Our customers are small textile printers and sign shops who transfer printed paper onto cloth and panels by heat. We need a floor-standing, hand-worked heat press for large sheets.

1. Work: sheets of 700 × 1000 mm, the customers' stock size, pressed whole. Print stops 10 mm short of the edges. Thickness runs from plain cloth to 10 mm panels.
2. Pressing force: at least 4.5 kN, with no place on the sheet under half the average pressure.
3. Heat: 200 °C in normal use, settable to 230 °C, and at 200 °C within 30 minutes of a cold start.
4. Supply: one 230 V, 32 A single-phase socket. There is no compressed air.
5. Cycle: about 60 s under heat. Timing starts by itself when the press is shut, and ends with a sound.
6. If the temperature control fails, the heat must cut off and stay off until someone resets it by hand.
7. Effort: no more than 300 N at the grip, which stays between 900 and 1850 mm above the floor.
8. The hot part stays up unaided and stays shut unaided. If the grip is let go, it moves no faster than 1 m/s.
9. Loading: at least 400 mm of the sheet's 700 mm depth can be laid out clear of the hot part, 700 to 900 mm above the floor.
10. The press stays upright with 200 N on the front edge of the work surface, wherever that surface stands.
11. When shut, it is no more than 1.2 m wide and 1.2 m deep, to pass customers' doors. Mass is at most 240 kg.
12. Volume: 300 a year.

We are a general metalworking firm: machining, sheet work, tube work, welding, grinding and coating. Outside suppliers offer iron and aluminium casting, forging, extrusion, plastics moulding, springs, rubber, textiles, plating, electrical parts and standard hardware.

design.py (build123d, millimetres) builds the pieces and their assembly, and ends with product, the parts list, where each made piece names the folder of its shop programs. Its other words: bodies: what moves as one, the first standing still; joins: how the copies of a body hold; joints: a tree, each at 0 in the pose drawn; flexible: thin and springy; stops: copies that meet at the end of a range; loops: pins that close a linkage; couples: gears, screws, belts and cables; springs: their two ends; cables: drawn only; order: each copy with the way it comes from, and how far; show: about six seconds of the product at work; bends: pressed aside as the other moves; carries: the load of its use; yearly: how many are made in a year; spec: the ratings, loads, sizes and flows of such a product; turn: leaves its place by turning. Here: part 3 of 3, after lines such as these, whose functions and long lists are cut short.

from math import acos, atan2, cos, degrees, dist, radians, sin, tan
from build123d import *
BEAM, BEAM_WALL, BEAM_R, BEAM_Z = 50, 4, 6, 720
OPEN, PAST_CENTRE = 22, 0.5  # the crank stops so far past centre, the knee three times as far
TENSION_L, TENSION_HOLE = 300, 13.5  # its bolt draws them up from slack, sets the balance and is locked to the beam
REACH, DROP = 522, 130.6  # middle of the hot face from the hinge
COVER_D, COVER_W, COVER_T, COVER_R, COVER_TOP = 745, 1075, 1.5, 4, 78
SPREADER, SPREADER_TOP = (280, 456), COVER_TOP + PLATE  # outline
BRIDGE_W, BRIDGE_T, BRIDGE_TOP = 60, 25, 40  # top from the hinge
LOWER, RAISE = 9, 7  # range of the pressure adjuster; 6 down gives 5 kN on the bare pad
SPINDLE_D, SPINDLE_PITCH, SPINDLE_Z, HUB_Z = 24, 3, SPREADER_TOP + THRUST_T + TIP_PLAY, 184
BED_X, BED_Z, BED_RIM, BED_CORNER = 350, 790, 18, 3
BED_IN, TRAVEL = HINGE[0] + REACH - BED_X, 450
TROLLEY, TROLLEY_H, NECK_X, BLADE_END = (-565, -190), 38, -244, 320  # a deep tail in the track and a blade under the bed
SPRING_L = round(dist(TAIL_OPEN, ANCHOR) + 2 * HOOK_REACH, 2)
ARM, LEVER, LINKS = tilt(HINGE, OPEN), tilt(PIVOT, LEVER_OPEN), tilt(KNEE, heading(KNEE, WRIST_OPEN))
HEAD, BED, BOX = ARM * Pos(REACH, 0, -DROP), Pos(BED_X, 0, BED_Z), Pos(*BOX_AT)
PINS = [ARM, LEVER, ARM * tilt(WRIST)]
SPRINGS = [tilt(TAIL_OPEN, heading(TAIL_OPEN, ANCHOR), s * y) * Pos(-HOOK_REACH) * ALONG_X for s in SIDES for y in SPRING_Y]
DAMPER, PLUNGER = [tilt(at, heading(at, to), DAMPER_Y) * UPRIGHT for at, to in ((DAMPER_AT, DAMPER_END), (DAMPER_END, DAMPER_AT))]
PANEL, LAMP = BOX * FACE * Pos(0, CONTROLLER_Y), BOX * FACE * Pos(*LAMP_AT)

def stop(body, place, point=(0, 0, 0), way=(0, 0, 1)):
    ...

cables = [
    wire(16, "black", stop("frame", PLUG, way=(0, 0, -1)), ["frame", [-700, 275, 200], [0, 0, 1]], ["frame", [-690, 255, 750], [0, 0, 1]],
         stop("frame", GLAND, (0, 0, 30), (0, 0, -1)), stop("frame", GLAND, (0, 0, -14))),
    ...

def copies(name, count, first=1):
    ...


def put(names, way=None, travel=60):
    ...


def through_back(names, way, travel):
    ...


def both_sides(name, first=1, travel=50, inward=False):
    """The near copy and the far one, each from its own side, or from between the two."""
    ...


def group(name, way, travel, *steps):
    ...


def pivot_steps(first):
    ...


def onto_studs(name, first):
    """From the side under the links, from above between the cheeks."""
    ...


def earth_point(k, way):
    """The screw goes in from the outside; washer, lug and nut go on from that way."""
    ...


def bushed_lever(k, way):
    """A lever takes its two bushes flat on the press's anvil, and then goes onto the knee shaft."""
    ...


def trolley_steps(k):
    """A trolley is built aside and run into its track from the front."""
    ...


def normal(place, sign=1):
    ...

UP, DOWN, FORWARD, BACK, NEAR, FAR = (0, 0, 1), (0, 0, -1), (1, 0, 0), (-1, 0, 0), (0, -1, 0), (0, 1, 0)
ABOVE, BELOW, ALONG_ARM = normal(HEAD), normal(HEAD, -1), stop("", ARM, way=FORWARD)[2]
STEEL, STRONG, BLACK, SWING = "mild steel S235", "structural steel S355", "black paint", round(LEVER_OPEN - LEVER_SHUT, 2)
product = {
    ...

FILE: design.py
    "joints": [
        {"name": "lever", "type": "hinge", "on": "frame", "moves": "lever", "at": list(LEVER.position), "axis": FAR, "range": [0, SWING]},
        {"name": "knee", "type": "hinge", "on": "lever", "moves": "links", "at": list(LINKS.position), "axis": FAR},
        {"name": "wrist", "type": "hinge", "on": "links", "moves": "arm", "at": list(PINS[2].position), "axis": FAR},
        {"name": "head", "type": "slide", "on": "arm", "moves": "head", "at": list((ARM * Pos(REACH, 0, BRIDGE_TOP)).position), "axis": ABOVE, "range": [-LOWER, RAISE]},
        {"name": "handwheel", "type": "hinge", "on": "head", "moves": "spindle", "at": list((HEAD * Pos(0, 0, SPREADER_TOP)).position), "axis": ABOVE,
         "range": [-LOWER * 360 / SPINDLE_PITCH, RAISE * 360 / SPINDLE_PITCH]},  # the thread locks itself
        {"name": "bed", "type": "slide", "on": "frame", "moves": "bed", "at": [BED_X + TROLLEY[1], 0, BEAM_Z], "axis": FORWARD, "range": [BED_IN, BED_IN + TRAVEL]},
        {"name": "damper swing", "type": "hinge", "on": "frame", "moves": "damper", "at": list(DAMPER.position), "axis": FAR},
        {"name": "damper", "type": "slide", "on": "damper", "moves": "plunger", "at": list(PLUNGER.position), "axis": stop("", DAMPER, way=FORWARD)[2]},
    ],
    "loops": [{"between": ["frame", "arm"], "at": list(ARM.position), "axis": FAR}, {"between": ["plunger", "arm"], "at": list(PLUNGER.position), "axis": FAR}],
    "couples": [{"follows": "head", "drive": "handwheel", "ratio": SPINDLE_PITCH / 360, "between": ["Bridge-1", "Spindle-1"]}],
    "bends": [[f"Buffer-{k}", f"Trolley-{k}"] for k in (1, 2)],

    "stops": [{"joint": "head", "at": -LOWER, "between": ["Guide pin-1", "Bridge-1"]}, {"joint": "head", "at": RAISE, "between": ["Spreader-1", "Cheek-1"]},
              {"joint": "lever", "at": 0, "between": ["Cheek-1", "Tie-1"]}, {"joint": "lever", "at": SWING, "between": ["Lever-1", "Cheek-1"]},
              {"joint": "bed", "at": BED_IN, "between": ["Trolley-1", "Buffer-1"]}, {"joint": "bed", "at": BED_IN + TRAVEL, "between": ["Trolley-1", "Buffer-3"]}],
    "springs": [{"copy": f"Spring-{k + 1}", "from": ["arm", list(at.position)], "to": ["frame", list((at * Pos(0, 0, SPRING_L)).position)]} for k, at in enumerate(SPRINGS)],
    "cables": cables,
    "order": [
        *group("stand", UP, 50, put(copies("Leg", 4)), put(copies("Foot plate", 4), DOWN), put(copies("Post nut", 2), BACK), put(copies("Post nut", 2, 3), FORWARD),
               put(copies("Long rail", 4), NEAR), put(copies("Short rail", 4), BACK), put(copies("Foot", 4), DOWN)),
        *group("base", UP, 80, put(copies("Track", 2)), put(copies("Post", 4), DOWN), put(["Cross beam-1", "Front beam-1"], UP), put(["Middle beam-1"], UP),
               put(["Damper lug-1"], UP), put(["Near upright-1", "Far upright-1"], UP), put(["Tie-1"], FORWARD, 100)),
        put(copies("Post screw", 2), BACK), put(copies("Post screw", 2, 3), FORWARD), put(["Toothed washer-6"], UP), put(["Earth screw-6"], UP, 25),
        put(copies("Buffer", 2), BACK), *both_sides("Stop pin", travel=60), put(copies("Tube plug", 2), BACK),
        {"group": "arm", "steps": [put(copies("Cheek", 2)), *both_sides("Tail pin", travel=130), put(["Arm tube-1", "Bridge-1"], ABOVE, 100),
                                   *both_sides("Bush"), *both_sides("Bush", 5), put(copies("Guide bush", 2), ABOVE)]},
        {"put": ["@arm"], "turn": {"at": list(ARM.position), "axis": FAR, "angle": OPEN}, "path": [[70, 0, 0], [0, 0, 80], [110, 0, 0], [0, 0, 500]]},
        *both_sides("Pivot pin", inward=True), *pivot_steps(1), *both_sides("Pivot pin", 5, inward=True),
        put(["Damper-1", "Damper plunger-1"], DOWN, 80), put(copies("Damper screw", 2), FAR, 35),
        *group("spreader", BELOW, 150, put(["Spreader-1"]), put(copies("Spine", 2), ABOVE), put(["Thrust washer-1"], ABOVE), put(["Spindle-1"], ABOVE),
               put(["Thrust bearing seat-1", "Thrust bearing-1"], BELOW), put(["Retaining washer-1"], BELOW), put(["Retaining bolt-1"], BELOW)),
        put(copies("Guide pin", 2), ABOVE, 130), put(copies("Guide nut", 2), BELOW), put(["Handwheel-1"], ABOVE), put(["Set screw-1"], ALONG_ARM, 20),
        *group("head", BELOW, 40, put(copies("Heater", 3)), put(["Hot platen-1"], BELOW), put([*copies("Stud", 6), "Thermocouple-1", "Thermal cut-out-1", "Toothed washer-5"], ABOVE),
               *[put([lug], ABOVE) for lug in copies("Earth lug", 3, 7)], put(["Earth screw-5", *copies("Washer", 6)], ABOVE, 90),
               put([*copies("Spacer", 8), *copies("Locating sleeve", 2)], ABOVE, 90), put(["Insulation-1"], ABOVE, 90),
               put([*copies("Rest screw", 4), *copies("Large washer", 4)], ABOVE), put(copies("Float sleeve", 4), ABOVE),
               *group("cover", ABOVE, 110, put(["Cover-1"]), put(["Conduit fitting-2"], ABOVE), put(["Conduit nut-2"], BELOW), *earth_point(3, BELOW))),
        *onto_studs("Large washer", 5), *onto_studs("Dome nut", 1),
        *group("hatch", ABOVE, 40, put(["Hatch-1"]), *earth_point(4, BELOW)), put(copies("Hatch screw", 6), ABOVE),
        *group("lever", UP, 120, put(["Knee shaft-1"]), put(["Web-1"], DOWN), put(["Grip bar-1"], UP), put(["Grip sleeve-1"], NEAR, 320),
               *bushed_lever(1, NEAR), *bushed_lever(2, FAR), *both_sides("Grip screw")),
        *both_sides("Pivot pin", 3, inward=True), *pivot_steps(3),
        *both_sides("Link"), *pivot_steps(5), *pivot_steps(7),
        put(copies("Tension washer", 2), FORWARD), put(copies("Tension bolt", 2), FORWARD, TENSION_L),
        put(copies("Tension lock nut", 2), BACK, TENSION_L), put(copies("Yoke", 2), BACK, TENSION_L),
        put(copies("Spring", 4), UP),  # hooked on slack, the head propped open, and drawn up with the tension bolts
        *trolley_steps(0), *trolley_steps(1), put(copies("Buffer", 2, 3), FORWARD, 80), *both_sides("Stop pin", 3, 60),
        put(copies("Track roller", 2), FORWARD), put(copies("Roller spacer", 4), FORWARD), *both_sides("Roller bolt", travel=75), *both_sides("Roller nut", inward=True),
        {"put": copies("Mouth plug", 2), "path": [[15, 0, 0], [0, 0, -50]]},
        *group("box", BACK, 150, put(["Near box side-1", "Far box side-1"]), put(copies("Clinch nut", 2), FAR, 10), put(copies("Clinch nut", 2, 3), NEAR, 10),
               put(["Box shell-1"], FORWARD, 130), put(["Gland-1", "Small gland-1", "Earth screw-1"], DOWN), put(["Conduit fitting-1"], FORWARD), put(["Fuse holder-1"], FAR),
               through_back(["Gland nut-1", "Small gland nut-1", "Toothed washer-1"], UP, 25), *[through_back([name], UP, 25) for name in (*copies("Earth lug", 3), "Earth nut-1")],
               put(["Conduit nut-1"], BACK, 130), through_back(["Fuse holder nut-1", "Circuit breaker-1"], NEAR, 35), put(copies("Breaker screw", 4), FAR),
               through_back(["Solid state relay-1", "Contactor-1"], UP, 15), put(copies("Unit screw", 4), FORWARD),
               put(["Controller-1", "Controller display-1", "Pilot lamp-1"], normal(PANEL), 80),
               through_back(["Controller clamp-1"], normal(PANEL, -1), 64), through_back(["Pilot lamp nut-1"], normal(PANEL, -1), 32),
               *group("lid", BACK, 60, put(["Box lid-1"]), *earth_point(2, FORWARD)), put(copies("Lid screw", 4), BACK)),
        put(copies("Box washer", 4), BACK, 110), put(copies("Toothed washer", 2, 7), NEAR), put(copies("Toothed washer", 2, 9), FAR),
        put(copies("Box screw", 2), NEAR), put(copies("Box screw", 2, 3), FAR), put(["Proximity switch-1"], FAR), put(["Proximity switch nut-1"], FAR),
        *group("bed", UP, 50, put(["Lower platen-1"]), put(["Handle-1"], FORWARD), {"put": copies("Handle screw", 2), "path": [[-52, 0, 0], [0, 0, -60]]}),
        put(copies("Bed screw", 8), DOWN, 30), put(["Pad-1"], UP, 20), put(["Top sheet-1"], UP, 20), put(["Mains plug-1"], UP),
    ],
    "show": [{"move": {"bed": BED_IN}, "seconds": 1.2}, {"move": {"lever": SWING}, "seconds": 1.3}, {"light": True, "seconds": 0.8},
             {"move": {"lever": 0}, "seconds": 1.2}, {"move": {"bed": 0, "handwheel": 360}, "seconds": 1.5}],
    "carries": [{"on": ["Lower platen-1"], "newtons": 200}],
    "spec": {"volts": 230, "watts": 6000, "hot": {"Hot platen-1": 260} | dict.fromkeys(copies("Heater", 3), 320), "grams": 210000, "size": [None, COVER_W, None],
             "work": [{"drive": "handwheel", "by": "hand", "out": "head", "travel": LOWER + RAISE}],
             "loads": [{"joint": "lever", "newtons": 400}]},  # a hand's full force on the grip; about 220 N shuts the press against 5 kN
}
